I visited the purchasing office that buys for the regional vocational colleges. Its tender asks for a six-axis collaborative arm with a small parallel gripper, for training benches where students work beside it. With our other customers we should plan for 500 a year. Bids are scored on price and on safety evidence: a middle-priced product, not a cheap one.

What they need:
- 6 kg at the flange, tool included, at 900 mm from the shoulder axis.
- At least 120°/s at base, shoulder and elbow, and 200°/s at the wrist.
- Base and wrist turn at least 300° each way, the elbow 130°. No cable may hang between base and tool flange.
- Repeats within ±0.05 mm.
- Works to ISO 10218-1 and ISO/TS 15066. It must notice a touch on any moving link, hold still when power fails, and let a trapped person be freed without drive power.
- Arm to IP54, 0 to 45 °C.
- Not over 32 kg complete, so that two people can set it up.
- Fed from the cabinet at 48 V, 370 W on average, through one plug.
- Tool face to ISO 9409-1-50-4-M6, with 24 V and 2.5 A shared by two tool sockets.
- The gripper takes teaching blocks 10 mm wide.
- Teaching keys within reach of the hand that guides the wrist, and a status light seen from all round.
- Stands on benches with M8 slot nuts in a 160 mm square, within 220 x 220 mm, plug aside.
- College technicians must reach any joint's electronics without taking the arm apart.

We are machine builders with our own assembly hall. We cut no gears and wind no motors, and at this volume steel tooling for large metal parts won't pay back.

# The design

**What the shoulder has to hold**

The worst case is the arm stretched out level. The load alone gives 6 × 9.81 × 0.9 = 53 N m at the shoulder. I estimate 19 kg of arm beyond that joint, centred about 0.46 m out, which adds 86 N m. So the shoulder holds about 140 N m. At the elbow the load gives 29 N m and the arm about 27, so 56. The wrist joints see about 9.

I split the 900 mm into 411 for the upper arm, 368 for the forearm and 121 from wrist to flange. A fork at each joint would carry the links from both sides, but the arm could hardly fold. Instead the upper arm stands 160 mm beside the base axis, and the forearm starts 6 mm from that axis. Its far end cranks out by 143 mm and holds the wrist from the side. The three wrist axes then cross in one point, which lets the controller solve position and orientation separately. A plain stack of offset wrist joints would be easier to make but loses that.

**Three joint sizes**

We buy gears and motors, so each joint is a frameless motor and a hollow strain wave reducer with its own crossed roller bearing. Planetary gears would cost less, but their backlash works against ±0.05 mm.

- Base and shoulder take size 25, 120:1, good for 140 N m on average and 217 peak. Size 20 ends at 107 peak and could not hold the shoulder.
- The elbow takes size 20, 100:1, with an average limit of 64 N m. Size 17 allows 51, too little for 56.
- The wrist takes size 17 three times. Torque would allow less, but its rotor shaft has a 13 mm bore, which just passes the 12 mm tube that the wires need.

The shoulder motor gives 0.125 N m/A. At 18.7 A and an assumed 75% efficiency that is 0.125 × 18.7 × 120 × 0.75 = 210 N m, which leaves 70 for acceleration. The base joint lifts nothing on a level bench, but its bearing takes the shoulder's whole tilting moment, and sharing the size saves a set of parts.

Speed is a matter of voltage. At 120°/s the shoulder's back-EMF is 0.125 × 120 × 2.09 = 31 V, of about 44 V left after cable and bridge. The wrist at 200°/s makes 33 V.

Spring brakes sit on the motor shafts. Before gear friction they hold 2 × 120 = 240 N m at base and shoulder, 100 at the elbow and 60 at the wrist.

**Feeling a touch through a gearbox**

Motor current is the cheapest sign of a touch. But with 25% lost in the gear, 140 N m at the output hides some 47 N m of friction, or 52 N at the flange. A pressure skin would feel more, but needs wiring and covers on every link. I put a torque sensor at each output, after the friction: a 42CrMo4 wheel with six spokes. In size 25 each spoke is 3.5 mm wide and 8 high, on a radius of 42. At 210 N m it carries 210 / (6 × 0.042) = 833 N, or 30 MPa of mean shear. The spokes also carry the link's tilt, so every sensor must be calibrated for it.

The sensor's rim plugs into the next link. Four radial 5 mm dowels carry the torque, at 210 / (4 × 0.0555) = 0.95 kN each at the shoulder, and eight M4 hold it in. Dowel holes are reamed through both pieces together, so the two stay a pair. At the base and the tool flange the rim is bolted axially.

ISO 10218-1 wants a single fault to be caught. Each drive board has two channels with their own processor, encoder and gauge bridge, and either can cut torque and brake. The brake coils have their own supply line, so a cabinet button can open a chosen brake with the motor supply off.

**Housings and links**

For 500 sets a year, die casting fails on tooling, and milling these branched hollow shapes from solid wastes most of the block. I have the housings, base and forearm sand cast in A356 round cores and mill only the seats. Walls are 4 mm in the first two housings and mostly 3.5 from the elbow on, to spare the shoulder.

The upper arm is a turned 6061 tube, 102 mm outside and 95 inside. Under 6 kg it bends by 59 × 695 × 235 / (69,000 × 1.32 million) = 0.0001 rad, which is 0.07 mm at the flange. Its ten M5 at each end lean outward by 8°, because a straight driver would hit the other flange. Moulded split collars hide them.

Each housing ends in a moulded PC-ABS cap on four screws, with the drive board behind it. The wrist's cap carries five teaching keys, moulded as one silicone mat. Beneath the wrist, a diffusing ring over an LED strip shows the status all round. Lip seals on the sensor rims and foam cords under the caps and the foot are there to keep out dust and splashes.

The tool flange has the ISO face, two M8 sockets and a board that makes 24 V, 3 A. The gripper is bought; its printed PETG fingers open to 12 mm. A milled plate, 190 mm square, takes the arm to the bench's slot nuts.

**Wires through joints that turn**

A slip ring in six joints is dear and wears. Wires wound round the joint need width. I run them through the middle, in a stainless tube of 10 mm bore that turns with the output and also brings its angle to the encoder at the rear. The bundle is up to 5.6 mm across, lies loose and is tied at both ends with 2 mm of slack. I estimate that a full turn takes 0.7 of it. Past the base plug, only the lead from a tool socket to the gripper is outside.

**Building it**

Each joint is finished on the bench: motor and gear in from the output side, then seal and sensor, then brake, encoders and board from the rear. There it is zeroed and calibrated. The arm then grows upward from the base, each harness plugging into its neighbour's board, with the caps and the gripper last.

**Against the note**

- 6 kg at 900 mm: to be tested; on paper the torque has no margin. The shoulder's reducer sits at its 140 N m average limit. A load centred 50 mm ahead of the flange adds 3 N m, which is too much, so long holds at full stretch are restricted: the controller must average the shoulder's torque over each cycle and refuse a program that goes over 140. Unless the buyer agrees to that, the shoulder needs a larger reducer. Bearing tilt needs the supplier's confirmation.
- Speeds: designed for 150, 180 and 225°/s. The voltage allows the targets; to be tested under load.
- Travel: met at base and elbow, ±360° and ±150° against 300° and 130°, limited by software. The wrist's drives allow ±360° too, but with the gripper on, its middle joint can't swing past the forearm: missed there. Would 300° at its first and last joints do? No cable hangs between base and flange: met. Wire life is to be tested.
- ±0.05 mm: to be tested. One step of a 19-bit encoder is 0.011 mm at 900 mm.
- Touch, holding and freeing: the brakes hold a still arm: met. Stopping a moving one, touch forces and the safety rating are to be tested. The gripper's 140 N is all that ISO/TS 15066 allows on a clamped hand, so its force must be set lower. Freeing works with the motor supply off, but is missed in a full power cut: the cabinet needs a battery for brakes and controls, still to be sized. Opening the shoulder's brake lets the arm sink, so someone must support it. Each drive shuts its brake again once the joint turns against a direction chosen beforehand; the drop until then has to be tested.
- IP54, 0 to 45 °C: to be tested. Metal on metal alone, the foot would let splashes creep in over its plate, so a foam cord 1.2 mm high lies there in a groove 0.8 deep. The base's socket and the flanges of upper arm and forearm have none yet, and need a cord or sealant before the test. The gripper's guide is open.
- Mass: 27 + 1.3 + 0.6 = 28.9 kg by estimate, against 32: not shown until an arm is weighed.
- 48 V through one plug: met. 370 W average: to be tested. Lifting full load at 120°/s takes 140 × 2.09 / 0.75 = 390 W while it lasts.
- Tool face: met, four M6 on a 50 mm circle. Sockets: met, 1.5 A each, against 2.5 shared. 10 mm blocks: met, the fingers open to 12. Keys and light: met, on the wrist's cap and right round the flange.
- Bench: met, 190 × 190 mm of 220 × 220, with holes on the 160 mm square.
- Access: met for drive boards and encoders, behind one cap. Missed for the small boards on the torque sensors, most of which are reached only by parting a joint. Their circuits must move to the drive boards; room there and noise on the longer gauge leads have to be checked. Replacing a drive board is slow, because the harness passes through it and its plug has to be taken apart. Board and anchor need a slot for it, still to be drawn.
- Price: not costed. That must be done before we bid, and so must the safety evidence, which isn't there yet.

The model that follows doesn't have the battery, the moved circuits, the slots in boards and anchors or the missing seals yet. It can't be released without them, nor before the buyer has answered on the wrist and the long holds. The moved circuits must be in before touch is tested.

design.py (build123d, millimetres) builds the pieces and their assembly, and ends with product, the parts list, where each made piece names the folder of its shop programs. Its other words: bodies: what moves as one, the first standing still; joins: how the copies of a body hold; joints: a tree, each at 0 in the pose drawn; couples: gears, screws, belts and cables; order: each copy with the way it comes from, and how far; show: about six seconds of the product at work; stands: false if it is held, hung or bolted down; mounted: what a wall, door or bench holds; yearly: how many are made in a year; spec: the ratings, loads, sizes and flows of such a product; drives: what moves each axis; tools: tool points with their payload; unit: two parts of one bought reducer or screw; harnesses: wires and cables with their ends, holds and runs, cut to length; tolerances: datums, sizes and fits that matter, by piece. Part 1 of 3:

FILE: design.py
"""Six-axis collaborative arm, 6 kg and 900 mm, with a torque sensor in each joint, on its adapter plate and with a parallel gripper."""

import math
from collections import defaultdict
from functools import cache
from types import SimpleNamespace as Sizes

from build123d import *


# ---- Axes
SHOULDER, UPPER_ARM, FOREARM, WRIST = 135, 411, 368, 121  # foot to J2, J2 to J3, J3 to J5, J5 to the flange
ELBOW_Y, ARM_Y, CRANK = 6, 160, 143  # J4 and the upper arm beside J1; the forearm's end beside J4
HEADING = 40  # the base's forward direction
POSE = {1: 8, 2: 1, 3: 88, 4: 0, 5: 91, 6: 93}
TRAVEL = {1: 360, 2: 360, 3: 150, 4: 360, 5: 360, 6: 360}
SPEED = {1: 150, 2: 150, 3: 180, 4: 225, 5: 225, 6: 225}
GAP = 0.5  # between two links at a joint

# ---- Fasteners and fits
PITCH = {2.5: 0.45, 3: 0.5, 4: 0.7, 5: 0.8, 6: 1, 8: 1.25}
CLEAR = {2.5: 2.9, 3: 3.4, 4: 4.5, 5: 5.5, 6: 6.6, 8: 9}
HEAD = {3: (5.5, 2.5), 4: (7, 3), 5: (8.5, 4), 6: (10, 5), 8: (13, 6)}  # ISO 4762: head, key
SUNK_HEAD, SUNK_KEY = 2.24, {2.5: 1.5, 3: 2, 4: 2.5}  # ISO 10642
SUNK = 0.5  # a countersunk head lies so far under a curved skin
SLIP, SPIGOT, BOND, TIGHT, JOURNAL_FIT, LEAD_IN = 0.03, 0.08, 0.05, 0.02, 0.01, 0.5
PIN, PIN_LENGTH, PIN_SUNK, PIN_HOLE = 3, 8, 5.5, (3.05, 3.5)  # beside a pilot it clocks two pieces: pressed into one, sliding in the other
INDEX_NOTCH = (1.5, 2)  # wide, long

# ---- Joint modules, measured along the axis from the housing's neck face toward the cap
OUTPUT_Z, RELIEF_Z, SENSOR_END, SEAL_W, SEAL_LEAD = 5, 3, -12, 4, 1
SOCKET_DEPTH, SHOULDER_W = -SENSOR_END - GAP, 5
RIM_SCREWS, RIM_SCREW_Z, RIM_THREAD, RIM_PIN = 12, -6.5, 9, 37.5
RIM_DOWEL, RIM_DOWELS = 5, (15, 105, 195, 255)  # they carry the torque; unevenly spaced, so that a link goes on one way only
DOWEL_HOLE = 4.99  # reamed through link and sensor together, with the rim on its shoulder: an m6 dowel is 0.006 to 0.022 tight in both
SPOKES, WINDOW_W, FOIL = 6, 6, 0.5
SENSOR_BOARD_R, SENSOR_BOARD_SCREWS, SENSOR_SPACER, SENSOR_SPACER_D = 17.5, 21, 3, 6
CARRIER_FLANGE, CARRIER_WALL, SEAT_RING, WAVE_SPRING, FLOAT, LEAD_HOLE, LEAD_BUSH = 3, 2, 9, 0.8, 0.3, 6.5, 7
HUB_SCREWS, ROTOR_SCREWS, ROTOR_WEB, ROTOR_SOCKET, ROTOR_WELL = 16, 6, 4, 4, 5.8
PILLAR_R, PILLAR_AF, PILLAR_STUD, TOP_PILLAR, TIE_POST = 30.5, 5.5, 6, 10, 18
BRAKE_D, BRAKE_FLANGE, BRAKE_NOTCH = 68, 3, 9
RING_D, RING_W, RING_T, RING_SCREW, RING_SCREW_Z, READER_BORE, CHIP = 44, 5, 1.5, (2.5, 4), 2.9, 26, 1
SHIM, SHIM_W = 0.5, 3  # under the motor's ring; chosen at assembly for an air gap of 1 +-0.1
TUBE_SEAT, TUBE_BOSS, TUBE_FIT = 18, 16, 0.04  # the cable tube is pressed, H7/s6, into a boss that is turned with the sensor's pilot
CABLE_TUBE, CABLE_BORE, TUBE_BEARING_D, TUBE_BEARING_W = 12, 10, 18, 4  # ball bearing 6701
PCB, BOARD_R, BOARD_FLAT, BOARD_HOLE, BOARD_SCREW = 1.6, 38, 35, 9, 3.2
ANCHOR_D, ANCHOR_BORE, ANCHOR_W, ANCHOR_T, ANCHOR_STEP = 11, 6.6, 7, 2, (23, 26)  # the wires are tied to an anchor on each board; step: from x to x
SADDLE_W, SADDLE_LEAN, TIE_ROOM, SADDLE_LIP = 4.5, 4, 5, 1
BUNDLE, SLACK = {k: 5.6 if k < 6 else 3.8 for k in POSE}, 2  # across; free length beyond the distance of the two ties, of which a full turn takes 0.7
BRIDGE_W, BRIDGE_LEG, BRIDGE_PAD, BRIDGE_SCREWS, BRIDGE_GRIP, BRIDGE_THREAD = 30, (-46, -37), (-27, -11), 20, 30, 6.5  # leg and pad: from x to x
GAP_PAD, GAP_PAD_ROOM = 2.5, 2.35
MOTOR_LEADS, BRAKE_LEADS, READER_LEADS, GAUGE_LEADS = 135, 255, 222, 300  # angles from the branch


def module(**given):
    g = Sizes(**given)
    g.seat = OUTPUT_Z + g.out_z
    g.ledge = g.seat + CARRIER_FLANGE
    g.input_end = OUTPUT_Z - 1 + g.length
    g.stack_z = g.input_end + 2
    g.wall = g.stack_z + g.stack + g.overhang + 1.5
    g.rear = g.wall + g.bearing_w + 2.5
    g.bearing_z, g.bearing_sizes = g.rear - WAVE_SPRING - g.bearing_w, (g.journal, g.bearing_d, g.bearing_w)
    g.reader = g.rear + BRAKE_FLANGE + g.pillar
    g.motor_ring, g.output_ring = g.reader - 2 * CHIP - RING_W, g.reader + PCB + 2 * CHIP
    g.board = g.reader + PCB + TOP_PILLAR
    g.web, g.relief = OUTPUT_Z - g.hub, g.shaft + 2
    g.tube_z, g.tube_bearing = g.web + 1.5, g.reader + (PCB - TUBE_BEARING_W) / 2
    g.neck_bore, g.seal_bore, g.sensor_d, g.carrier_d = g.flange_d + 1, g.flange_d + 2, g.flange_d - 4, g.body + 2 * CARRIER_WALL
    g.tail, g.flats, g.ring_seat = g.journal - 0.5, g.journal - 1.6, g.journal - 2
    g.window_r = g.recess / 2 - WINDOW_W / 2 - 0.5
    g.lead_r, g.disc = g.motor / 2 - 4.3, min(g.coil - 6, 2 * PILLAR_R - BRAKE_NOTCH - 3)
    return g


MODULE = {  # torque: the motor's, without end; kt: its N m an ampere; peak = kt x amps x ratio x 0.75; gear: the reducer's average and peak limits
    # back-EMF at the joint's top speed, kt x ratio x speed: 39.3, 37.7 and 37.3 V, of the 43.7 V that cable and bridge leave of 48; awg: of its two leads a phase
    25: module(size=25, flange_d=115, flange_t=9, circle=102, screws=16, m=4, body=90, depth=27.5, out_z=21, length=55.5, bore=29, shaft=35, out_d=76, out_circle=62, out_m=5, in_d=42, in_circle=35.5,
               motor=85, stack=23, overhang=5.5, air=63, rotor_bore=51, rim=2.2, journal=25, bearing_d=37, bearing_w=7, bearing=6805, hollow=21, coil=71, pillar=22, hub=9, recess=91, spoke=3.5, rim_circle=101,
               torque=2.4, kt=0.125, amps=18.7, awg=18, brake=2, ratio=120, gear=(140, 217), rated=140, peak=210, grams=(1428, 420, 200, 291, 170, 191, 400)),
    20: module(size=20, flange_d=95, flange_t=8, circle=84, screws=16, m=3, body=74, depth=25.5, out_z=19, length=51.5, bore=21, shaft=26, out_d=62, out_circle=48, out_m=4, in_d=34, in_circle=27.5,
               motor=70, stack=18, overhang=5, air=51, rotor_bore=40, rim=2, journal=20, bearing_d=32, bearing_w=7, bearing=6804, hollow=16, coil=56, pillar=20, hub=9, recess=74, spoke=3, rim_circle=None,
               torque=1.25, kt=0.12, amps=10.6, awg=20, brake=1, ratio=100, gear=(64, 107), rated=64, peak=95, grams=(938, 276, 120, 161, 110, 113, 180)),
    17: module(size=17, flange_d=84, flange_t=7, circle=74, screws=12, m=3, body=64, depth=28.5, out_z=20, length=56.5, bore=19, shaft=24, out_d=54, out_circle=42, out_m=3, in_d=32, in_circle=25.5,
               motor=60, stack=10, overhang=4.5, air=43, rotor_bore=33, rim=1.8, journal=17, bearing_d=26, bearing_w=5, bearing=6803, hollow=13, coil=48, pillar=18, hub=8, recess=63, spoke=2.5, rim_circle=73,
               torque=0.5, kt=0.095, amps=7.1, awg=22, brake=0.6, ratio=100, gear=(51, 70), rated=31, peak=50, grams=(680, 200, 120, 68, 70, 54, 140)),
}

# ---- Housings: the origin is where barrel and branch cross, z runs to the cap and x along the branch
WALL, LIGHT_WALL, CAP_WALL, CORD = 4, 3.5, 2.5, 0.8  # the light wall of J3 to J6 spares the shoulder
CAP_SCREW_DROP, CAP_SCREW_WELL = 6.5, 5.8  # under the seam; across
TAB_W, TAB_T, TAB_TIP, TAB_SEAT, TAB_PLAY, TAB_GRIP, TAB_POCKET = 9, 3, 4.5, 3, 0.15, 2.7, 16
INSERT_D, INSERT_HOLE, INSERT_LENGTH, INSERT_KNURL, INSERT_HEAD = 4.4, 4, 3.2, 2.8, (5.5, 0.5)  # set from inside: its nose bears on the housing, and its head shuts the tab in
BAND_WALL, BAND_STRETCH = 0.046, 0.015  # of a seam band's radius: it is 2.1 to 3 thick, and moulded 1.3 to 1.9 smaller across than its rebate
BAND_W, TONGUE_DEPTH, TONGUE_BLEND, LID_EDGE, LID_DISH, SHIELD_EDGE = 12, 0.9, 13, 3, 1, 7
NECK = {1: 90, 2: 73, 3: 78, 4: 95, 5: 66, 6: 63}
NECK_LAND = {6: 5}
TUBE_FACE, COLLAR_R, FOREARM_FACE, FOREARM_R, WRIST_NECK_R = 88, 66.5, 63, 51, 46
HOUSING = {  # barrel and branch: (radius, station); lid: (radius, z); seam: (x, z); tongue: (half width, z of its end); screws: angles from the branch
    1: Sizes(g=MODULE[25], mate=MODULE[25], barrel=((69, -NECK[1]), (70.5, -60), (72, -22), (70.5, 25), (67, 58), (60, 82), (50, 98)), step=1.6, lid=(41, 107),
             branch=((63, 0), (63.5, 45), (65, ARM_Y - NECK[2] - GAP)), blend=3, seam=((-72, -4), (66, 69)), tongue=(22, 51), screws=(50, 140, -50, -140)),
    2: Sizes(g=MODULE[25], mate="tube", barrel=((65, -NECK[2]), (67.5, -42), (68.5, -5), (66, 35), (59.5, 62), (52, 78), (44, 90)), step=1.6, lid=(35, 101),
             branch=((72.5, 20), (70, 55), (COLLAR_R, TUBE_FACE)), blend=0, seam=((-68, 25), (0, 25), (54, 75)), tongue=(19, 52), screws=(85, 150, -85, -150)),
    3: Sizes(g=MODULE[20], mate="tube", barrel=((57, -NECK[3]), (62, -48), (65.5, -15), (66, 10), (63.5, 42), (57, 68), (47, 87)), step=1.6, lid=(38, 98),
             branch=((72.5, 20), (70, 55), (COLLAR_R, TUBE_FACE)), blend=0, seam=((-66, 26), (0, 26), (55, 75)), tongue=(19, 48), screws=(85, 150, -85, -150)),
    4: Sizes(g=MODULE[17], mate=MODULE[20], barrel=((WRIST_NECK_R, -NECK[4]), (52.5, -66), (57, -32), (57, 5), (55, 42), (50, 70), (41.5, 90)), step=1.6, lid=(33, 99),
             branch=((54, 0), (55, 38), (57, ARM_Y - ELBOW_Y - NECK[3] - GAP)), blend=6, seam=((-58, -16), (50, 64)), tongue=(14, 52), screws=(60, 145, -60, -145)),
    5: Sizes(g=MODULE[17], mate="forearm", barrel=((WRIST_NECK_R, -NECK[5]), (53, -36), (56.5, -2), (55.5, 24), (51.5, 48), (44, 69), (36.5, 81)), step=1.6, lid=(28.5, 91),
             branch=((53, 0), (52.5, 30), (FOREARM_R, FOREARM_FACE)), blend=5, seam=((-56, 8), (49, 58)), tongue=(14, 46), screws=(75, 140, -75, -140)),
    6: Sizes(g=MODULE[17], mate=MODULE[17], barrel=((45.5, NECK_LAND[6] - NECK[6]), (46.6, -53), (49, -46), (50.3, -38), (51, -28), (51.5, -8), (50, 20), (46, 55), (39, 81)), step=5, lid=(30.5, 100),
             branch=((53.5, 11), (48, 45), (WRIST_NECK_R, CRANK - NECK[5] - GAP)), blend=0, seam=((-51, 3), (46, 57)), tongue=None, screws=(55, 150, -55, -150)),
}
FLANGED = {  # branches that take a bolted flange; the tube's screws lean outward, so that a straight driver passes its other flange
    "tube": Sizes(angles=[18 + 36 * k for k in range(10)], m=5, circle=109, lean=8, skew={}, grip=12.5, pin=180, pilot=98, opening=92, ring=11),
    "forearm": Sizes(angles=[22.5 + 45 * k for k in range(8)], m=4, circle=83, lean=0, grip=5.5, pin=0, pilot=74, opening=68, ring=9,
                     skew={22.5: -20, 337.5: 20}),  # the two on the crank's side lean apart, so that a straight driver passes over and under it
}
PILOT_DEPTH, PILOT_BORE = 3, 3.5

# ---- Upper arm and forearm
TUBE_D, TUBE_BORE, TUBE_FLANGE_D, COLLAR_GRIP = 102, 95, 125, 12.3
TUBE_LENGTH = UPPER_ARM - 2 * TUBE_FACE
COLLAR = ((COLLAR_R, 0.5), (64.5, 13), (59, 26))
COLLAR_SCREW_Z, COLLAR_SCREWS = 9, (5.5, 174.5)
TIE_MOUNT, TIE_MOUNT_Z = (12.5, 12.5, 4), 50  # inside the tube, from each end
FOREARM_ROWS = (  # along J4, beside J4, half width, half height
    (NECK[4] + GAP + BAND_W, 0, WRIST_NECK_R, WRIST_NECK_R), (127, 3.5, 47, 43.5), (145, 13.5, 49.5, 41), (162, 30, 52.5, 38.5), (178, 50, 53, 36.5), (194, 72, 52, 35), (210, 94, 48.5, 33.5),
    (226, 112, 44, 33), (242, 127, 40, 33), (258, 137, 38, 34), (274, 142, 39, 37), (290, CRANK, 44, 43), (FOREARM - FOREARM_FACE, CRANK, FOREARM_R, FOREARM_R))
FOREARM_WALL = 3.5
FOREARM_WELL, FOREARM_WELL_DEPTH, WELL_LIP, WELL_LIP_Z = 7.4, 32, 6, 4

# ---- Base and plate
PLATE, PLATE_T, PLATE_CORNER, PLATE_HOLES, PLATE_WELL = 190, 14, 6, 160, (15, 8.5)
FOOT = ((94, 0), (93.5, 8), (78, 15), (70, 22), (68, 29), (67.5, SHOULDER - NECK[1] - GAP))
FOOT_CIRCLE, FOOT_SEAT, FOOT_WELL, FOOT_PIN, FOOT_PIN_DEPTH, FOOT_SLOT = 164, 9, 17, 5, 6, 2
FOOT_CORD, FOOT_GROOVE = (138, 142), (137, 143)  # inside and outside diameters; the cord seals the foot to its plate
BASE_ROOM, BASE_OPENING, BASE_WEB, EARTH_LUG, EARTH_WASHER = 61, 42, 8, 0.8, 0.5
BASE_FLOOR = FOOT[-1][1] - SOCKET_DEPTH
PAD_X, PAD_W, PAD_H = -95, 44, 31
INLET_Z, INLET_HOLE, INLET_FLANGE, INLET_SCREWS = 16, 21, (28, 40), 30  # heavy-duty connector, size 3A
INLET_W, INLET_H, HOOD_W, HOOD_FROM, HOOD_TO, GLAND_END = 23.5, 24, 27, 20, 84, 112

# ---- Tool end, measured along J6 from J5
BARREL_D, BARREL_EDGE, LIGHT_D, BARREL_ROOM, BARREL_FLOOR = 88, 3, 91, 62, 107
TRIM_Z, LIGHT_Z, BARREL_Z, BARREL_END = NECK[6] + GAP, 67, 73, 115
BARREL_SEAT = NECK[6] - SENSOR_END
ISO_PILOT, ISO_RECESS, ISO_RECESS_DEPTH, ISO_CIRCLE, ISO_THREAD, ISO_PIN = 63, 31.5, 6, 50, 9, 6  # ISO 9409-1-50-4-M6
BARREL_SCREWS, BARREL_WELL = [90 * k + a for k in range(4) for a in (30, 60)], (7.8, 5)
FLOOR_POCKET, FLOOR_POCKET_END = 40, 112.5
LIGHT_BORE, GASKET_T, GASKET_GAP, STRIP_W, STRIP_T, STRIP_LEADS = 85, 0.8, 0.55, 5, 1.6, 345
TOOL_BOARD_R, PLUG_HOLE, SPACER, SPACER_D, EAR_W, EAR_POCKET, NOTCH_R, NOTCH_W = 32.5, 14, 5, 8, 8.6, 10, 28, 5
HEAT_PAD_BORE, HEAT_PAD_T, HEAT_PAD_GAP = 60, 1.5, 1.1  # takes the tool board's heat to the flange
TOOL_BOARD_Z = BARREL_SEAT + SPACER
BARREL_LEDGE = TOOL_BOARD_Z + PCB + HEAT_PAD_GAP
TAPPING, TAPPING_PILOT, BOSS_D, MAT_RIM, MAT_SQUEEZE = 2.2, 1.75, 5, 1.4, 0.7
SOCKET_Z, SOCKET_FACE, SOCKET_SPOT, SOCKET_WAYS = 101, 43.4, 12, (180, 90)
KEYS, KEY_R, KEY_D, MAT_R, MAT_T, KEY_BOSS_Y, SWITCH_H = 5, 17.5, 10, 25.5, 3, 6, 1.8
MAT_Z = HOUSING[6].lid[1] - CAP_WALL - MAT_T
KEY_BOARD_Z = MAT_Z - SWITCH_H - PCB

# ---- Gripper, measured from the tool flange's face
ADAPTER_D, ADAPTER_T, ADAPTER_SKIRT, ADAPTER_WEB = 72, 22, 4, 13
ADAPTER_HOLLOW, ADAPTER_HOLLOW_DEPTH, ADAPTER_POCKET = 40, 14, (62, 20)
GRIPPER, GRIPPER_SCREWS, GRIPPER_WEB = (44, 24.5, 70), (30, 14), 7
JAW, JAW_X, JAW_SUNK, JAW_SCREWS, JAW_RANGE = (13, 10, 10), 12.5, 6, 6.5, (-4.5, 1.5)
FINGER_FROM, FINGER_TO, FINGER_W, FINGER_LUG, FINGER_H = 4.5, 50, 24, 7, 29
JAW_Z = ADAPTER_T + GRIPPER[2] - JAW_SUNK
GRIPPER_INLET_Z, PLUG_Z, PLUG_TAIL = 32, 14, 14

# ---- Sockets of the boards, and their nets from pin 1 on
DRIVE_SOCKETS = {"J1": (15.5, 16.5), "J2": (15.5, -16.5), "J3": (-31, 0), "J4": (-7, -30.3), "J5": (-19.5, -18), "J6": (-19.5, 18), "J7": (14, -27)}  # in, out, motor, brake, encoder, torque, keys
TOOL_SOCKETS = {"J1": (0, -11), "J2": (-11, 0), "J3": (0, 11), "J4": (18, -5.5)}  # in, the two tool sockets, light
SENSOR_SOCKETS = {"J1": (0, -11), "J2": (0, 12.5)}  # to the drive, gauges
KEY_SOCKET = (-16, 8)
TRUNK_OUT = ["OUT_TX_P", "OUT_TX_N", *["+48V"] * 4, "+48V_BRAKE", "+48V_AUX", "OUT_RX_P", "OUT_RX_N", *["GND"] * 4, "STO", "GND"]
TRUNK_IN = [net.replace("OUT_TX", "IN_RX").replace("OUT_RX", "IN_TX") for net in TRUNK_OUT]
TOOL_PINS = {8: 1, 16: 2, 1: 7, 2: 8, 9: 9, 10: 10}  # the trunk's pins that go on to the tool board, and their pins there
PHASES, BRAKE_NETS = [f"PHASE_{phase}" for phase in "UUVVWW"], ["+48V_COIL", "BRAKE"]
CHANNELS = {"A": "+3V3", "B": "+3V3_B"}  # each safety channel has its own supply, encoder (A the motor's, B the joint's) and gauge bridge
ENCODER_NETS = [net for channel, rail in CHANNELS.items() for net in (rail, "GND", f"BISS_CLOCK_{channel}", f"BISS_DATA_{channel}")]
TORQUE_NETS = [net for channel, rail in CHANNELS.items() for net in (rail, "GND", f"TORQUE_ASK_{channel}", f"TORQUE_{channel}")]
GAUGE_NETS = [net for channel in CHANNELS for net in (f"+3V3_GAUGE_{channel}", f"GAUGE_{channel}_P", f"GAUGE_{channel}_N", "GND")]
KEY_NETS = [*(f"KEY{k + 1}" for k in range(KEYS)), "GND"]
TOOL_NETS = [[f"DI{k + 1}", f"DO{k + 1}", f"DO{k + 2}", f"DO{k + 3}", rail, f"DI{k + 3}", f"DI{k + 2}", "GND"] for k, rail in ((0, "+24V_A"), (3, "+24V_B"))]
LIGHT_NETS = ["+24V_C", "RED", "GREEN", "BLUE"]

UP, DOWN = (Align.CENTER, Align.CENTER, Align.MIN), (Align.CENTER, Align.CENTER, Align.MAX)
CUT = Mode.SUBTRACT


# ---- Sketches and features that many pieces share
def chamfered(profile):
    """The corners of a closed profile; a third number chamfers that corner."""
    points = []
    for before, corner, after in zip([profile[-1], *profile], profile, [*profile[1:], profile[0]]):
        if len(corner) == 2:
            points.append(corner)
            continue
        for other in (before, after):
            share = corner[2] / math.dist(corner[:2], other[:2])
            points.append(tuple(c + (o - c) * share for c, o in zip(corner[:2], other)))
    return points


def section(profile, plane=Plane.XZ):
    with BuildSketch(plane) as sketch:
        with BuildLine():
            Polyline(*chamfered(profile), close=True)
        make_face()
    return sketch.sketch


def ring(inner, outer, z0, z1):
    return section([(inner / 2, z0), (outer / 2, z0), (outer / 2, z1), (inner / 2, z1)])


def polar(r, angle, z=0):
    return (r * math.cos(math.radians(angle)), r * math.sin(math.radians(angle)), z)


def bolt_circle(d, n, z, start=0):
    return [polar(d / 2, start + 360 * k / n, z) for k in range(n)]


def facing_up(points):
    return [Pos(*p) for p in points]


def facing_down(points):
    return [Pos(*p) * Rot(180, 0, 0) for p in points]


def radial(r, angle, z):
    """A place whose z points away from the axis."""
    return Rot(0, 0, angle) * Pos(r, 0, z) * Rot(0, 90, 0)


def corners(x, y, z=0):
    return [(i * x / 2, j * y / 2, z) for i, j in ((1, 1), (-1, 1), (-1, -1), (1, -1))]


def drill(places, d, depth):
    with Locations(*places):
        Cylinder(d / 2, depth, align=DOWN, mode=CUT)


def tap_blind(places, m, depth):
    drill(places, m, depth)
    drill(places, m - PITCH[m], depth + 2 * PITCH[m])


def pin_seats(places):
    drill(places, PIN - TIGHT, PIN_SUNK)


def countersink(places, m, depth, lift=1.5):
    """For an ISO 10642 screw with the top of its head at each place."""
    head, shank = SUNK_HEAD * m / 2, CLEAR[m] / 2
    tool = revolve(section([(0, lift), (head + lift, lift), (shank, shank - head), (shank, -depth), (0, -depth)]), Axis.Z, mode=Mode.PRIVATE)
    with Locations(*places):
        add(tool, mode=CUT)


# ---- Housings and caps
def inset(rows, wall):
    """Rows of (radius, station), so far inside the given ones."""
    near = [(rows[max(k - 1, 0)], rows[min(k + 1, len(rows) - 1)]) for k in range(len(rows))]
    return [(r - wall * math.hypot(1, (b[0] - a[0]) / (b[1] - a[1])), s) for (r, s), (a, b) in zip(rows, near)]


@cache
def sleeve(k, wall):
    """The barrel without its lid, so far under the skin."""
    rows = [(-r, z) for r, z in inset(HOUSING[k].barrel, wall)]
    with BuildPart() as body:
        with BuildSketch(Plane.XZ):
            with BuildLine():
                Spline(*rows)
                Polyline(rows[-1], (0, rows[-1][1]), (0, rows[0][1]), rows[0])
            make_face()
        revolve(axis=Axis.Z)
    return body.part


@cache
def dome(k, wall):
    """The barrel with its stepped lid, so far under the skin."""
    h = HOUSING[k]
    (r0, z0), (r, z), (lid_r, lid_z) = *h.barrel[-2:], h.lid
    rows, lean = inset(h.barrel, wall), (r - h.step - lid_r) / (lid_z - z)
    rows[-1] = (rows[-1][0] + wall * (r0 - r) / (z - z0), z - wall)
    thin = wall * (math.hypot(1, lean) - lean)
    with BuildPart() as body:
        with BuildSketch(Plane.XZ) as sketch:
            with BuildLine():
                Spline(*rows)
                Polyline(rows[-1], (r - h.step - thin, z - wall), (lid_r - thin, lid_z - wall), (0, lid_z - wall), (0, rows[0][1]), rows[0])
            make_face()
            fillet(sketch.vertices().group_by(Axis.Y)[-1].sort_by(Axis.X)[-1], max(LID_EDGE - wall, 1))
            if h.tongue:  # these lids are dished
                ball = (lid_r - LID_EDGE) ** 2 / (2 * LID_DISH)
                with Locations((0, lid_z - wall - LID_DISH + ball)):
                    Circle(ball, mode=CUT)
        revolve(axis=Axis.Z)
    return body.part


@cache
def branch(k, wall=0, short=0):
    h = HOUSING[k]
    rows = [(x, -r) for r, x in inset(h.branch, wall)]
    rows[0], rows[-1] = (rows[0][0] + wall, rows[0][1]), (rows[-1][0] - short, rows[-1][1])
    with BuildPart() as body:
        with BuildSketch(Plane.XZ) as sketch:
            with BuildLine():
                Spline(*rows)
                Polyline(rows[-1], (rows[-1][0], 0), (rows[0][0], 0), rows[0])
            make_face()
            if not h.blend:  # the rounded top of the shield
                fillet(sketch.vertices().sort_by(Axis.Y)[0], SHIELD_EDGE - wall)
        revolve(axis=Axis.X)
    return body.part


def seam_z(k, x):
    seam = HOUSING[k].seam
    (x0, z0), (x1, z1) = seam[:2] if x < seam[1][0] else seam[-2:]
    return z0 + (z1 - z0) * (x - x0) / (x1 - x0)


def over_seam(k, lift, reach=120):
    """All that lies beyond the cap's seam, lifted so far."""
    line = [(x, seam_z(k, x) + lift) for x in (-reach, *(x for x, _ in HOUSING[k].seam[1:-1]), reach)]
    with BuildPart() as body:
        extrude(section([*line, (reach, 2 * reach), (-reach, 2 * reach)]), reach, both=True)
    return body.part


@cache
def tab_seats(k):
    """Radius, angle and z at which each screw meets a tab of the cap, all round the slanted seam."""
    curve = Edge.make_spline([Vector(r, z) for r, z in HOUSING[k].barrel])
    skin = [curve @ (i / 600) for i in range(601)]
    near_seam = lambda a, lift: min(skin, key=lambda p: abs(p.Y - seam_z(k, polar(p.X, a)[0]) - lift))
    return [(round(near_seam(a, TAB_W / 3).X - TAB_SEAT, 1), a, round(near_seam(a, -CAP_SCREW_DROP).Y)) for a in HOUSING[k].screws]


def cap_inserts(k):
    return [radial(*seat) for seat in tab_seats(k)]


def cap_screws(k):
    return [place * Pos(0, 0, TAB_GRIP) * Rot(0, 0, 30) for place in cap_inserts(k)]


def branch_face(k):
    """The branch's end face, with z pointing out."""
    return radial(HOUSING[k].branch[-1][1], 0, 0)


def socket_face(k):
    """The same face, turned as the sensor that plugs into it."""
    return branch_face(k) * Rot(0, 0, 180)


RIM_ANGLES = [a for k in range(RIM_SCREWS) if (a := 360 * (k + 0.5) / RIM_SCREWS) not in RIM_DOWELS]


def rebate(r):
    """The radius on which the seam band lies, where the link's is r."""
    return round(r - BAND_WALL * r + LEAD_IN, 1)


def rim_places(r, angles):
    """The radial screws or dowels that hold a sensor's rim in a socket whose mouth is at z = 0, under a band of this radius."""
    return [radial(rebate(r) - SUNK, a, RIM_SCREW_Z + GAP) for a in angles]


def sensor_socket(place, g, r):
    """Bore, shoulder, screw holes and dowel holes for the torque sensor of the neighbouring joint."""
    bore = g.sensor_d / 2
    cut = [(0, 1), (bore + LEAD_IN + 1, 1), (bore, -LEAD_IN), (bore, -SOCKET_DEPTH), (bore - SHOULDER_W, -SOCKET_DEPTH), (bore - SHOULDER_W, -BAND_W - 2), (0, -BAND_W - 2)]
    add(place * revolve(section(cut), Axis.Z, mode=Mode.PRIVATE), mode=CUT)
    countersink([place * p for p in rim_places(r, RIM_ANGLES)], 4, r - bore)
    drill([place * p * Pos(0, 0, 1) for p in rim_places(r, RIM_DOWELS)], DOWEL_HOLE, r - bore)


def branch_ring(k):
    """Depth and opening of the ring that ends the branch."""
    mate = HOUSING[k].mate
    return (FLANGED[mate].ring, FLANGED[mate].opening) if isinstance(mate, str) else (SOCKET_DEPTH + WALL, mate.sensor_d - 2 * SHOULDER_W)


def flange_screws(f, face, rise):
    """Places on the screws' axes, so far from a flange's face whose z points toward their heads."""
    return [face * Pos(*polar(f.circle / 2, a)) * Rot(f.skew.get(a, 0), 0, 0) * Rot(0, 0, a) * Rot(0, f.lean, 0) * Pos(0, 0, rise) for a in f.angles]


def branch_pin(k):
    f = FLANGED[HOUSING[k].mate]
    return branch_face(k) * Pos(*polar(f.circle / 2, f.pin))


def branch_notch(k):
    return branch_face(k) * Pos(-HOUSING[k].branch[-1][0], 0, 0)


def carrier_pin(g, z):
    return facing_down([polar(g.circle / 2 + 1, 180 / g.screws, z)])[0]


@cache
def housing_skin(k):
    """Barrel and branch, before the cap's seam is cut."""
    with BuildPart() as skin:
        add(sleeve(k, 0))
        add(branch(k))
        if HOUSING[k].blend:
            fillet([e for e in skin.edges().filter_by(GeomType.BSPLINE) if e.bounding_box().size.Y > 1], HOUSING[k].blend)
        if k in NECK_LAND:
            with Locations((0, 0, -NECK[k])):
                Cylinder(HOUSING[k].barrel[0][0], NECK_LAND[k], align=UP, rotation=(0, 0, 180))
    return skin.part


@cache
def housing_room(k):
    """The cored room behind the reducer's seat"""
    g, (depth, opening) = HOUSING[k].g, branch_ring(k)
    floor, wall = g.ledge + SEAT_RING - NECK[k], LIGHT_WALL if k > 2 else WALL
    with BuildPart() as side:
        add(branch(k, WALL if k == 4 else wall, depth))  # the elbow's branch carries the torque of J3
        with Locations(branch_face(k)):
            Cylinder(opening / 2, depth + 1, align=DOWN)
        with Locations((0, 0, floor)):  # the wall round the reducer
            Cylinder(g.neck_bore / 2 + WALL, NECK[k], align=DOWN, rotation=(0, 0, 180), mode=CUT)
    with BuildPart() as room:
        add(sleeve(k, wall))
        split(bisect_by=Plane.XY.offset(floor))
        add(side.part)
        with Locations(*cap_inserts(k)):  # pads with stock for the seats of the cap's tabs
            with Locations((TAB_TIP, 0, -2)):
                Box(2.5 * TAB_W, TAB_W + 4, WALL + 2, align=(Align.MAX, Align.CENTER, Align.MIN), mode=CUT)
    return room.part


@cache
def make_housing(k):
    h, g, face = HOUSING[k], HOUSING[k].g, branch_face(k)
    neck, ledge, seal, bore, seat = -NECK[k], g.ledge - NECK[k], g.seal_bore / 2, g.neck_bore / 2, g.carrier_d / 2
    with BuildPart() as housing:
        add(housing_skin(k))
        add(over_seam(k, 0), mode=CUT)
        add(housing_room(k), mode=CUT)
        revolve(section([(0, neck - 1), (seal + LEAD_IN + 1, neck - 1), (seal, neck + LEAD_IN), (seal, neck + SEAL_W), (bore, neck + SEAL_W), (bore, ledge),
                         (seat, ledge, LEAD_IN), (seat, ledge + SEAT_RING + 1), (0, ledge + SEAT_RING + 1)]), Axis.Z, mode=CUT)
        drill(facing_down(bolt_circle(g.circle, g.screws, ledge)), g.m, SEAT_RING + 1)
        pin_seats([carrier_pin(g, ledge)])
        if isinstance(h.mate, str):
            f = FLANGED[h.mate]
            pilot = [(0, 1), (f.pilot / 2 + LEAD_IN + 1, 1), (f.pilot / 2, -LEAD_IN), (f.pilot / 2, -PILOT_BORE), (0, -PILOT_BORE)]
            add(face * revolve(section(pilot), Axis.Z, mode=Mode.PRIVATE), mode=CUT)
            drill(flange_screws(f, face, 1), f.m, f.ring + 3)
            pin_seats([branch_pin(k)])
            drill([branch_notch(k)], *INDEX_NOTCH)
        else:
            r = h.branch[-1][0]
            add(face * revolve(ring(2 * rebate(r), 2 * r + 2, -BAND_W, 1), Axis.Z, mode=Mode.PRIVATE), mode=CUT)  # the band's rebate
            sensor_socket(socket_face(k), h.mate, r)
        for r, a, z in tab_seats(k):  # flat seats for the cap's tabs
            with BuildSketch(Plane.XY.offset(z - TAB_TIP - GAP)):
                with Locations(polar(r - TAB_POCKET / 2, a)):
                    SlotCenterToCenter(TAB_W - 1, TAB_POCKET, rotation=a + 90)
            extrude(amount=100, mode=CUT)
        drill([p * Rot(180, 0, 0) for p in cap_screws(k)], CAP_SCREW_WELL, WALL + 2)
        countersink(cap_screws(k), 2.5, TAB_GRIP + 1, 0.08)
    return housing.part


@cache
def cap_skin(k):
    h = HOUSING[k]
    with BuildPart() as skin:
        add(dome(k, 0))
        if h.tongue:  # the lid runs on down the back as a sunk tongue
            (half, end), top = h.tongue, h.barrel[-1][1] + 1
            side = [(0.7 * half, end), (half, top), (half + TONGUE_BLEND, top), (half + TONGUE_BLEND, top + 1)]
            with BuildSketch(Plane.YZ) as outline:
                with BuildLine():
                    Polyline(*side, *((-y, z) for y, z in reversed(side)), close=True)
                make_face()
                fillet(outline.vertices().group_by(Axis.Y)[1].sort_by(Axis.X)[1:3], TONGUE_BLEND)
                with Locations((0, top - 1)):
                    Rectangle(200, 10, align=(Align.CENTER, Align.MIN), mode=CUT)
                fillet(outline.vertices().group_by(Axis.Y)[0], 4)
            add(extrude(amount=100, dir=(-1, 0, 0), mode=Mode.PRIVATE) - sleeve(k, TONGUE_DEPTH), mode=CUT)
    return skin.part


@cache
def cap_room(k):
    with BuildPart() as room:
        add(dome(k, CAP_WALL))
        if k == 6:  # holes for the teaching keys and bosses for their board
            with Locations(*bolt_circle(2 * KEY_R, KEYS, MAT_Z)):
                Cone(KEY_D / 2 + 0.4, KEY_D / 2 + 0.2, CAP_WALL + MAT_T, align=UP)
            with Locations(*[(0, y, KEY_BOARD_Z + PCB) for y in (-KEY_BOSS_Y, KEY_BOSS_Y)]):
                Cone(BOSS_D / 2, BOSS_D / 2 + 0.1, SWITCH_H + MAT_T + 1, align=UP, mode=CUT)
                Cylinder(TAPPING_PILOT / 2, SWITCH_H + MAT_T + 1.2, align=UP)
    return room.part


@cache
def cap_tabs(k):
    """They grow out of the cap's wall and reach into the housing"""
    tabs = []
    for r, a, z in tab_seats(k):
        with BuildPart() as tab:
            for thick, within in ((TAB_T + WALL, over_seam(k, CORD)), (TAB_T, dome(k, CAP_WALL - 0.8))):  # root, then blade
                with BuildSketch(Plane.XY.offset(z - TAB_TIP)):
                    with PolarLocations(r - TAB_PLAY - TAB_T + thick / 2, 1, a):
                        Rectangle(thick, TAB_W)
                extrude(amount=100, taper=-0.6)
                add(within, mode=Mode.INTERSECT)
        tabs.append(tab.part)
    return tabs


@cache
def make_cap(k):
    with BuildPart() as cap:
        add(cap_skin(k))
        add(over_seam(k, CORD), mode=Mode.INTERSECT)
        add(cap_room(k), mode=CUT)
        add(cap_tabs(k))
        drill(cap_inserts(k), INSERT_HOLE, TAB_T + 1)
    return cap.part


@cache
def make_cap_cord(k):
    """Foam cord between housing and cap, drawn as squeezed by a third"""
    with BuildPart() as cord:
        add(sleeve(k, 0.5))
        add(over_seam(k, 0) - over_seam(k, CORD), mode=Mode.INTERSECT)
        add(sleeve(k, CAP_WALL), mode=CUT)
    return cord.part


def band_profile(r):
    shrink, low = BAND_STRETCH * rebate(r), 0.3 - BAND_W
    bore, outside = rebate(r) - shrink, r + LEAD_IN - shrink
    return [(bore, low), (outside, low, LEAD_IN), (outside, 0, LEAD_IN), (bore, 0)]


@cache
def make_band(r):
    """As moulded, in 70 Shore A; stretched into its rebate, its bevelled edges lie flush with the link."""
    with BuildPart() as band:
        revolve(section(band_profile(r)), Axis.Z)
    return band.part


# ---- Forearm and upper arm
def refined(rows):
    """The rows with one more between each two, on a smooth curve through them."""
    beyond = lambda a, b, c: [3 * p - 3 * q + r for p, q, r in zip(a, b, c)]
    long, out = [beyond(*rows[:3]), *rows, beyond(*rows[:-4:-1])], [rows[0]]
    for four in zip(long, long[1:], long[2:], long[3:]):
        out += [[(9 * (b + c) - a - d) / 16 for a, b, c, d in zip(*four)], four[2]]
    return out


def oval(z, y, wide, high, steps=8):
    """A section of the forearm, in two halves that meet at the parting."""
    turns = [math.pi * i / steps for i in range(steps + 1)]
    halves = [Edge.make_spline([Vector(s * high * math.sin(t), y + s * wide * math.cos(t), z) for t in turns], [Vector(s * high, 0, 0), Vector(-s * high, 0, 0)], parameters=turns, scale=False) for s in (1, -1)]
    return Face(Wire(halves))


@cache
def forearm_body(wall):
    rows, sections = refined(FOREARM_ROWS), []
    for k, (z, y, wide, high) in enumerate(rows):
        a, b = rows[max(k - 1, 0)], rows[min(k + 1, len(rows) - 1)]
        wide, high = wide - wall * math.hypot(1, (b[1] - a[1]) / (b[0] - a[0])), high - wall
        if wall and k == 0:  # the shoulder for the J4 sensor
            wide = high = MODULE[17].sensor_d / 2 - 4
        if wall and k >= len(rows) - 5:  # metal round the sunk screws
            wide = high = min(high, FLANGED["forearm"].opening / 2 - 1)
        sections.append(oval(z + bool(wall) * ((k == len(rows) - 1) - (k == 0)), y, wide, high))  # the room runs past both ends
    with BuildPart() as body:
        loft(sections)
    return body.part


FOREARM_SOCKET = Pos(0, 0, NECK[4] + GAP) * Rot(180, 0, 0)
FOREARM_END = Pos(0, CRANK, FOREARM - FOREARM_FACE) * Rot(0, 0, -90)
TIE_BAR, TIE_BAR_D = FOREARM_END * Pos(-20, 0, -8), 6
FOREARM_RIM = FOREARM_SOCKET * Rot(0, 0, -90)
FOREARM_SCREWS = flange_screws(FLANGED["forearm"], FOREARM_END * Rot(180, 0, 0), FLANGED["forearm"].grip)
WELL_LIPS = [p * Pos(WELL_LIP / 2, 0, WELL_LIP_Z) for p in FOREARM_SCREWS]  # a second cut blunts the edge where a well runs out of the skin
FOREARM_PIN, FOREARM_NOTCH = FOREARM_END * Pos(FLANGED["forearm"].circle / 2, 0, 0), FOREARM_END * Pos(GAP - FOREARM_R, 0, 0)


@cache
def forearm_room():
    with BuildPart() as room:  # with a shoulder for the J4 sensor and a bar for a cable tie
        add(forearm_body(FOREARM_WALL))
        add(FOREARM_SOCKET * revolve(ring(MODULE[17].sensor_d - 2 * SHOULDER_W, 2 * FOREARM_R, -SOCKET_DEPTH - WALL, 2), Axis.Z, mode=Mode.PRIVATE), mode=CUT)
        with Locations(TIE_BAR):
            Cylinder(TIE_BAR_D / 2, 2 * FOREARM_R, rotation=(90, 0, 0), mode=CUT)
    return room.part


@cache
def make_forearm():
    f = FLANGED["forearm"]
    with BuildPart() as arm:
        add(forearm_body(0))
        add(forearm_room(), mode=CUT)
        with Locations(FOREARM_SOCKET):
            Cylinder(rebate(WRIST_NECK_R), BAND_W + 1, align=DOWN)
        sensor_socket(FOREARM_RIM, MODULE[17], WRIST_NECK_R)
        spigot = [(f.opening / 2, -1), ((f.pilot - SPIGOT) / 2, -1), ((f.pilot - SPIGOT) / 2, PILOT_DEPTH, LEAD_IN), (f.opening / 2, PILOT_DEPTH)]
        add(FOREARM_END * revolve(section(spigot), Axis.Z, mode=Mode.PRIVATE))
        drill([p * Rot(180, 0, 0) for p in FOREARM_SCREWS], FOREARM_WELL, FOREARM_WELL_DEPTH)
        drill([p * Rot(180, 0, 0) for p in WELL_LIPS], WELL_LIP, FOREARM_WELL_DEPTH - WELL_LIP_Z)
        with Locations(*WELL_LIPS):
            Cone(0, WELL_LIP / 2, 0.3 * WELL_LIP, align=DOWN, mode=CUT)
        drill(FOREARM_SCREWS, CLEAR[f.m], f.grip + 1)
        drill([FOREARM_PIN], *PIN_HOLE)
        drill([FOREARM_NOTCH], *INDEX_NOTCH)
    return arm.part


def screw_seat(r):
    """The z of the cone on which the heads of the tube's screws sit."""
    f = FLANGED["tube"]
    return f.grip / math.cos(math.radians(f.lean)) - (r - f.circle / 2) * math.tan(math.radians(f.lean))


def tube_profile():
    pilot, flange, waist = (FLANGED["tube"].pilot - SPIGOT) / 2, TUBE_FLANGE_D / 2, TUBE_D / 2
    end = [(TUBE_BORE / 2, -PILOT_DEPTH), (pilot, -PILOT_DEPTH, LEAD_IN), (pilot, 0), (flange, 0, LEAD_IN), (flange, screw_seat(flange)), (waist, screw_seat(waist))]
    return end + [(r, TUBE_LENGTH - z, *c) for r, z, *c in reversed(end)]


TUBE_ENDS = [Pos(), Pos(0, 0, TUBE_LENGTH) * Rot(180, 0, 0)]
COLLARS = [end * Rot(0, 0, a) for end in TUBE_ENDS for a in (0, 180)]
COLLAR_HOLES = [radial(COLLAR_R - 1.2 - SUNK, a, COLLAR_SCREW_Z) for a in COLLAR_SCREWS]
TUBE_TAPS = [c * radial(TUBE_FLANGE_D / 2, a, COLLAR_SCREW_Z) for c in COLLARS for a in COLLAR_SCREWS]
TUBE_TAP_DEPTH = 5
TUBE_HOLES = [p * Rot(180, 0, 0) for end in TUBE_ENDS for p in flange_screws(FLANGED["tube"], end, -1)]
TUBE_PINS = [end * facing_down([(FLANGED["tube"].circle / 2, 0, 0)])[0] for end in TUBE_ENDS]


@cache
def make_arm_tube():
    with BuildPart() as tube:
        revolve(section(tube_profile()), Axis.Z)
        drill(TUBE_HOLES, CLEAR[5], FLANGED["tube"].grip + 2)
        drill(TUBE_PINS, *PIN_HOLE)
        tap_blind(TUBE_TAPS, 2.5, TUBE_TAP_DEPTH)
    return tube.part


def collar_inside():
    """From the collar's foot up to the tube."""
    (_, foot), _, (top_r, top) = COLLAR
    grip = TUBE_FLANGE_D / 2 + 0.02
    return [(grip + 0.13, foot), (grip, COLLAR_GRIP), (grip - 1.2, COLLAR_GRIP + 4.9), (top_r - 1.3, top - CAP_WALL), (TUBE_D / 2 + 0.45, top - CAP_WALL), (TUBE_D / 2 + 0.3, top)]


@cache
def collar_blank():
    inside = collar_inside()
    with BuildPart() as collar:
        with BuildSketch(Plane.XZ) as sketch:
            with BuildLine():
                ThreePointArc(*COLLAR)
                Polyline(COLLAR[0], *inside, COLLAR[-1])
            make_face()
            fillet(sketch.vertices().group_by(Axis.Y)[-1].sort_by(Axis.X)[-1], 2)
        revolve(axis=Axis.Z, revolution_arc=180)
        extrude(section([(-1, 0), (0.1, 0), (0.4, 30), (-1, 30)], Plane.YZ), COLLAR_R + 1, both=True, mode=CUT)  # draft on the split faces
    return collar.part


@cache
def make_collar_half():
    with BuildPart() as collar:
        add(collar_blank())
        countersink(COLLAR_HOLES, 2.5, 5)
    return collar.part


# ---- Base
FOOT_HOLES = bolt_circle(FOOT_CIRCLE, 4, FOOT_SEAT, 45)
FOOT_PINS = bolt_circle(FOOT_CIRCLE, 2, 0, 90)
BASE_SCREWS = facing_down(bolt_circle(MODULE[25].rim_circle, RIM_SCREWS, BASE_FLOOR - BASE_WEB))
BASE_PIN = polar(MODULE[25].rim_circle / 2, 90 + RIM_PIN, BASE_FLOOR)
EARTH = polar(MODULE[25].rim_circle / 2, 105, BASE_FLOOR - BASE_WEB)
INLET = radial(-PAD_X, 180, INLET_Z)
INLET_HOLES = [INLET * Pos(*p) for p in bolt_circle(INLET_SCREWS, 2, 0, 90)]


@cache
def base_blank():
    with BuildPart() as base:
        with BuildSketch(Plane.XZ):
            with BuildLine():
                Spline(*FOOT[1:5])
                Polyline(*FOOT[4:], (0, FOOT[-1][1]), (0, 0), *FOOT[:2])
            make_face()
        revolve(axis=Axis.Z)
        with BuildSketch():  # the pad for the cable inlet
            with Locations((PAD_X - 2, 0)):
                RectangleRounded(45, PAD_W, 2, align=(Align.MIN, Align.CENTER))
        extrude(amount=PAD_H, taper=1.5)
    return base.part


@cache
def make_base():
    top, bore, web = FOOT[-1][1], MODULE[25].sensor_d / 2, BASE_FLOOR - BASE_WEB
    with BuildPart() as base:
        add(base_blank())
        revolve(section([(0, top + 1), (bore + LEAD_IN + 1, top + 1), (bore, top - LEAD_IN), (bore, BASE_FLOOR), (BASE_OPENING, BASE_FLOOR), (BASE_OPENING, web),
                         (BASE_ROOM, web, 3), (BASE_ROOM, 0), (0, 0)]), Axis.Z, mode=CUT)
        split(bisect_by=Plane.YZ.offset(PAD_X))
        drill(facing_up(FOOT_HOLES), CLEAR[8], FOOT_SEAT)
        drill(facing_down(FOOT_HOLES), FOOT_WELL, top)
        drill(facing_down(FOOT_PINS[:1]), FOOT_PIN, FOOT_PIN_DEPTH)
        with BuildSketch():  # the second pin only clocks the foot
            with Locations(FOOT_PINS[1]):
                SlotCenterToCenter(FOOT_SLOT, FOOT_PIN, rotation=90)
        extrude(amount=FOOT_PIN_DEPTH, mode=CUT)
        drill(BASE_SCREWS, CLEAR[4], BASE_WEB)
        drill(facing_up([BASE_PIN]), *PIN_HOLE)
        drill(facing_down([EARTH]), 4, BASE_WEB)
        drill([INLET], INLET_HOLE, -PAD_X - BASE_ROOM + 4)
        tap_blind(INLET_HOLES, 3, 7)
    return base.part


@cache
def make_plate():
    with BuildPart() as plate:
        with BuildSketch():
            RectangleRounded(PLATE, PLATE, PLATE_CORNER)
        extrude(amount=-PLATE_T)
        drill(facing_up((x, y, 0) for x, y, _ in FOOT_HOLES), 8, PLATE_T)
        drill(facing_up(FOOT_PINS), FOOT_PIN - TIGHT, PLATE_T)
        drill(facing_up(corners(PLATE_HOLES, PLATE_HOLES)), CLEAR[8], PLATE_T)  # for the table's M8 slot nuts
        drill(facing_up(corners(PLATE_HOLES, PLATE_HOLES)), *PLATE_WELL)
        revolve(ring(*FOOT_GROOVE, -CORD, 1), Axis.Z, mode=CUT)
    return plate.part


# ---- Made pieces of a joint module, each where it lies in the module
def sensor_profile(g):
    rim, pilot, hub = (g.sensor_d - SLIP) / 2, g.shaft / 2 + 2.5 - SLIP / 2, g.window_r - WINDOW_W / 2 - 0.5
    seat, stop, boss, top = CABLE_TUBE / 2, CABLE_BORE / 2 + 0.3, TUBE_BOSS / 2, g.tube_z + TUBE_SEAT
    return [(seat, g.tube_z), (stop, g.tube_z), (stop, g.web, LEAD_IN), (g.recess / 2, g.web), (g.recess / 2, SENSOR_END, LEAD_IN), (rim, SENSOR_END, LEAD_IN), (rim, SEAL_W - SEAL_LEAD), (rim - LEAD_IN, SEAL_W),
            (hub, SEAL_W), (hub, OUTPUT_Z), (pilot, OUTPUT_Z), (pilot, OUTPUT_Z + 0.9, 0.3), (boss, OUTPUT_Z + 0.9), (boss, top, LEAD_IN), (seat, top, LEAD_IN)]


def sensor_windows(g):
    """Start and sweep of the middle line of each window between two spokes."""
    land = math.degrees((g.spoke + WINDOW_W) / g.window_r)
    return [(360 * k / SPOKES + land / 2, 360 / SPOKES - land) for k in range(SPOKES)]


def rim_holes(g, angles):
    return [radial(g.sensor_d / 2, a, RIM_SCREW_Z) for a in angles]


def rim_pin(g):
    return facing_down([polar(g.rim_circle / 2, RIM_PIN, SENSOR_END)])[0]

@cache
def make_torque_sensor(size):
    g = MODULE[size]
    with BuildPart() as sensor:
        revolve(section(sensor_profile(g)), Axis.Z)
        revolve(ring(TUBE_BOSS, g.relief, RELIEF_Z, OUTPUT_Z + 1), Axis.Z, mode=CUT)  # room for the wave generator's end
        with BuildSketch(Plane.XY.offset(g.web)):
            for start, sweep in sensor_windows(g):
                SlotArc(Edge.make_three_point_arc(*(polar(g.window_r, start + sweep * f) for f in (0, 0.5, 1))), WINDOW_W)
        extrude(amount=g.hub, dir=(0, 0, 1), mode=CUT)
        drill(facing_down(bolt_circle(g.out_circle, HUB_SCREWS, g.web)), CLEAR[g.out_m], g.hub)
        drill(facing_down(bolt_circle(SENSOR_BOARD_SCREWS, 2, g.web)), 3, g.hub)
        drill(rim_holes(g, RIM_ANGLES), 4, (g.sensor_d - g.recess) / 2 + 1)
        drill(rim_holes(g, RIM_DOWELS), DOWEL_HOLE, (g.sensor_d - g.recess) / 2 + 1)
        if g.rim_circle:
            tap_blind(facing_down(bolt_circle(g.rim_circle, RIM_SCREWS, SENSOR_END)), 4, RIM_THREAD)
            pin_seats([rim_pin(g)])
    return sensor.part


def carrier_profile(g):
    outside, body, shoulder, step = (g.carrier_d - SLIP) / 2, g.body / 2, g.motor / 2 - 0.8, g.seat + g.depth + 1
    stator, stack_end, floor = (g.motor + BOND) / 2, g.stack_z + g.stack, g.bearing_z - FLOAT
    return [(body, g.seat, LEAD_IN), (g.flange_d / 2, g.seat, 0.3), (g.flange_d / 2, g.ledge, 0.3), (outside, g.ledge), (outside, g.rear, LEAD_IN), (g.bearing_d / 2, g.rear, LEAD_IN), (g.bearing_d / 2, floor),
            (g.bearing_d / 2 - 1.5, floor), (g.bearing_d / 2 - 1.5, g.wall), (shoulder, g.wall), (shoulder, stack_end), (stator, stack_end), (stator, step, LEAD_IN), (body, step)]


def lead_exit(g, z):
    return Rot(0, 0, MOTOR_LEADS) * Pos(g.lead_r, 0, z)


def pillar_thread(g):
    """Through the carrier's rear wall, or blind where the drill would graze the bore behind the stator."""
    return g.rear - g.wall + 1.5 if g.motor / 2 > PILLAR_R + 3 else PILLAR_STUD + 2 - BRAKE_FLANGE + 1.5 * PITCH[3]


def bridge_screws(z):
    return facing_up((sum(BRIDGE_LEG) / 2, side * BRIDGE_SCREWS / 2, z) for side in (-1, 1))


@cache
def make_motor_carrier(size):
    g = MODULE[size]
    with BuildPart() as carrier:
        revolve(section(carrier_profile(g)), Axis.Z)
        drill(facing_down(bolt_circle(g.circle, g.screws, g.seat)), CLEAR[g.m], CARRIER_FLANGE)
        tap_blind(facing_up(bolt_circle(2 * PILLAR_R, 3, g.rear)), 3, pillar_thread(g))
        drill([lead_exit(g, g.rear)], LEAD_HOLE, g.rear - g.wall)
        drill([carrier_pin(g, g.seat)], *PIN_HOLE)
        if size == 25:
            tap_blind(bridge_screws(g.rear), 3, BRIDGE_THREAD)
    return carrier.part


def rotor_shaft_profile(g):
    seat, hub_end, mouth = (g.rotor_bore - BOND) / 2, g.stack_z + g.stack + 2, g.input_end - ROTOR_SOCKET
    collar, abut, end = g.rotor_bore / 2 + 2, g.in_circle / 2 - ROTOR_WELL / 2 - 0.1, g.motor_ring + RING_W
    abut, journal = min(abut, g.journal / 2 + 1.2), (g.journal + JOURNAL_FIT) / 2
    return [(g.hollow / 2, g.input_end), (g.in_d / 2, g.input_end), (g.in_d / 2, mouth, LEAD_IN), (collar, mouth, 0.3), (collar, g.input_end), (seat, g.input_end), (seat, hub_end, 0.3), (abut, hub_end), (abut, g.bearing_z),
            (journal, g.bearing_z), (journal, g.rear - WAVE_SPRING), (g.tail / 2, g.rear + 0.4), (g.tail / 2, g.motor_ring - SHIM), (g.ring_seat / 2, g.motor_ring - SHIM), (g.ring_seat / 2, end, 0.2), (g.hollow / 2, end)]


@cache
def make_rotor_shaft(size):
    g = MODULE[size]
    with BuildPart() as shaft:
        revolve(section(rotor_shaft_profile(g)), Axis.Z)
        holes = bolt_circle(g.in_circle, ROTOR_SCREWS, g.input_end + ROTOR_WEB)
        drill(facing_up(holes), CLEAR[3], ROTOR_WEB)
        drill(facing_down(holes), ROTOR_WELL, g.stack + 1)
        with BuildSketch(Plane.XY.offset(g.rear + 0.4)):  # two flats drive the brake's disc
            with PolarLocations(g.flats / 2, 2):
                Rectangle(2, g.tail, align=(Align.MIN, Align.CENTER))
        extrude(amount=g.pillar, mode=CUT)
    return shaft.part


@cache
def make_cable_tube(size):
    g = MODULE[size]
    with BuildPart() as tube:
        revolve(ring(CABLE_BORE, CABLE_TUBE, g.tube_z, g.output_ring + RING_W), Axis.Z)
        revolve(ring(CABLE_BORE, CABLE_TUBE + TUBE_FIT, g.tube_z, g.tube_z + TUBE_SEAT), Axis.Z)
    return tube.part


HOLDER_STEP = (TUBE_BEARING_W + PCB) / 2
BEARING_HOLDER = [((TUBE_BEARING_D + SLIP) / 2, 0, 0.3), ((READER_BORE - BOND) / 2, 0, 0.3), ((READER_BORE - BOND) / 2, HOLDER_STEP), (READER_BORE / 2 + 1.5, HOLDER_STEP), (READER_BORE / 2 + 1.5, TUBE_BEARING_W), ((TUBE_BEARING_D + SLIP) / 2, TUBE_BEARING_W)]


@cache
def make_bearing_holder():
    """Centres the cable tube's far end, with its encoder ring, in the reader."""
    with BuildPart() as holder:
        revolve(section(BEARING_HOLDER), Axis.Z)
    return holder.part


@cache
def make_drive_board():
    with BuildPart() as board:
        with BuildSketch():
            Circle(BOARD_R)
            with PolarLocations(BOARD_FLAT, 3):  # ways for the leads
                Rectangle(10, 2 * BOARD_R, align=(Align.MIN, Align.CENTER), mode=CUT)
            with PolarLocations(PILLAR_R, 3):
                Circle(BOARD_SCREW / 2, mode=CUT)
            Circle(BOARD_HOLE / 2, mode=CUT)
        extrude(amount=PCB)
    return board.part


@cache
def make_sensor_board():
    with BuildPart() as board:
        with BuildSketch():
            Circle(SENSOR_BOARD_R)
            with PolarLocations(SENSOR_BOARD_SCREWS / 2, 2):
                Circle(BOARD_SCREW / 2, mode=CUT)
            Circle(BOARD_HOLE / 2, mode=CUT)
        extrude(amount=PCB)
    return board.part


@cache
def saddle_wedge(top):
    """The saddle's side of an anchor, between flanks that lean for the mould."""
    high = top + TIE_ROOM + SADDLE_LIP
    foot = SADDLE_W / 2 + high * math.tan(math.radians(SADDLE_LEAN))
    with BuildPart() as wedge:
        extrude(section([(-foot, 0), (foot, 0), (SADDLE_W / 2, high), (-SADDLE_W / 2, high)]), ANCHOR_D, dir=(0, 1, 0))
    return wedge.part


@cache
def anchor_hub(top):
    """A saddle whose lip keeps the cable tie on, and a bush that lines the board's hole."""
    bore, bush, back, lip = ANCHOR_BORE / 2, BOARD_HOLE / 2 - 0.15, ANCHOR_D / 2, top + TIE_ROOM
    with BuildPart() as hub:
        revolve(section([(bore, top), (back, top), (back, lip), (back + SADDLE_LIP, lip), (back + SADDLE_LIP, lip + SADDLE_LIP), (bore, lip + SADDLE_LIP)]), Axis.Z)
        add(saddle_wedge(top), mode=Mode.INTERSECT)
        revolve(section([(bore, -LEAD_IN, LEAD_IN), (bush, -LEAD_IN, 0.2), (bush, PCB), (back, PCB), (back, top), (bore, top)]), Axis.Z)
    return hub.part


@cache
def make_sensor_anchor():
    """Under both screws of the sensor board."""
    with BuildPart() as anchor:
        with BuildSketch(Plane.XY.offset(PCB)):
            SlotCenterToCenter(SENSOR_BOARD_SCREWS, ANCHOR_W)
            Circle(BOARD_HOLE / 2, mode=CUT)
            with PolarLocations(SENSOR_BOARD_SCREWS / 2, 2):
                Circle(CLEAR[3] / 2, mode=CUT)
        extrude(amount=ANCHOR_T)
        add(anchor_hub(PCB + ANCHOR_T))
    return anchor.part


@cache
def make_drive_anchor():
    """Its arm bridges the EtherCAT chip, to a foot under the tie post."""
    start, end = ANCHOR_STEP
    with BuildPart() as anchor:
        with BuildSketch(Plane.XY.offset(PCB)):
            with Locations((PILLAR_R, 0)):
                Rectangle(PILLAR_R - start, ANCHOR_W, align=(Align.MAX, Align.CENTER))
                Circle(ANCHOR_W / 2)
                Circle(CLEAR[3] / 2, mode=CUT)
        extrude(amount=ANCHOR_T)
        with BuildSketch(Plane.XY.offset(PCB + ANCHOR_T)):
            Rectangle(end, ANCHOR_W, align=(Align.MIN, Align.CENTER))
            Circle(BOARD_HOLE / 2, mode=CUT)
        extrude(amount=ANCHOR_T)
        add(anchor_hub(PCB + 2 * ANCHOR_T))
    return anchor.part


def bridge_profile():
    g, (outer, inner), (start, tip) = MODULE[25], BRIDGE_LEG, BRIDGE_PAD
    over_reader, over_ring, top, seat, beside_ring = g.reader + PCB + 1, g.output_ring + RING_T + 1, g.board - GAP_PAD_ROOM, g.rear + BRIDGE_GRIP, -RING_D / 2 - 1
    return [(outer, g.rear), (inner, g.rear), (inner, over_reader, 2), (beside_ring, over_reader), (beside_ring, over_ring), (tip, over_ring), (tip, top), (start, top),
            (start, top - 1.25), (inner - 1, top - 1.25), (inner - 1, seat), (outer, seat)]  # stepped down under the pins of the motor's socket


@cache
def make_heat_bridge():
    """Leads the heat of a shoulder drive's transistors past encoder and brake to the carrier and the housing."""
    with BuildPart() as bridge:
        extrude(section(bridge_profile()), BRIDGE_W / 2, both=True)
        drill(bridge_screws(MODULE[25].rear + BRIDGE_GRIP), CLEAR[3], BRIDGE_GRIP)
    return bridge.part


# ---- Bought parts of a joint module; seals, shims, gauge foils, and the bores and flanges of brakes and encoders are ordered to size
@cache
def make_reducer_case(size):
    """With a plain outside, and its bolt circle drilled to order"""
    g = MODULE[size]
    with BuildPart() as case:
        revolve(section([(g.out_d / 2 + 0.45, OUTPUT_Z + 1), (g.body / 2, OUTPUT_Z + 1, 0.8), (g.body / 2, g.seat - g.flange_t), (g.flange_d / 2, g.seat - g.flange_t), (g.flange_d / 2, g.seat), (g.body / 2, g.seat),
                         (g.body / 2, g.seat + g.depth, 0.8), (g.shaft / 2 + 0.45, g.seat + g.depth), (g.shaft / 2 + 0.45, g.seat - 2), (g.out_d / 2 + 0.45, g.seat - 2)]), Axis.Z)
        drill(facing_up(bolt_circle(g.circle, g.screws, g.seat)), g.m + 0.5, g.flange_t)
    return case.part


@cache
def make_reducer_output(size):
    g = MODULE[size]
    with BuildPart() as output:
        revolve(section([(g.shaft / 2 + 0.45, OUTPUT_Z + 1), (g.shaft / 2 + 2.5, OUTPUT_Z + 1), (g.shaft / 2 + 2.5, OUTPUT_Z, 0.3), (g.out_d / 2, OUTPUT_Z, 0.5), (g.out_d / 2, g.seat - 2.3, 0.5), (g.shaft / 2 + 0.45, g.seat - 2.3)]), Axis.Z)
        drill(facing_down(bolt_circle(g.out_circle, HUB_SCREWS, OUTPUT_Z)), g.out_m, 1.5 * g.out_m)
    return output.part
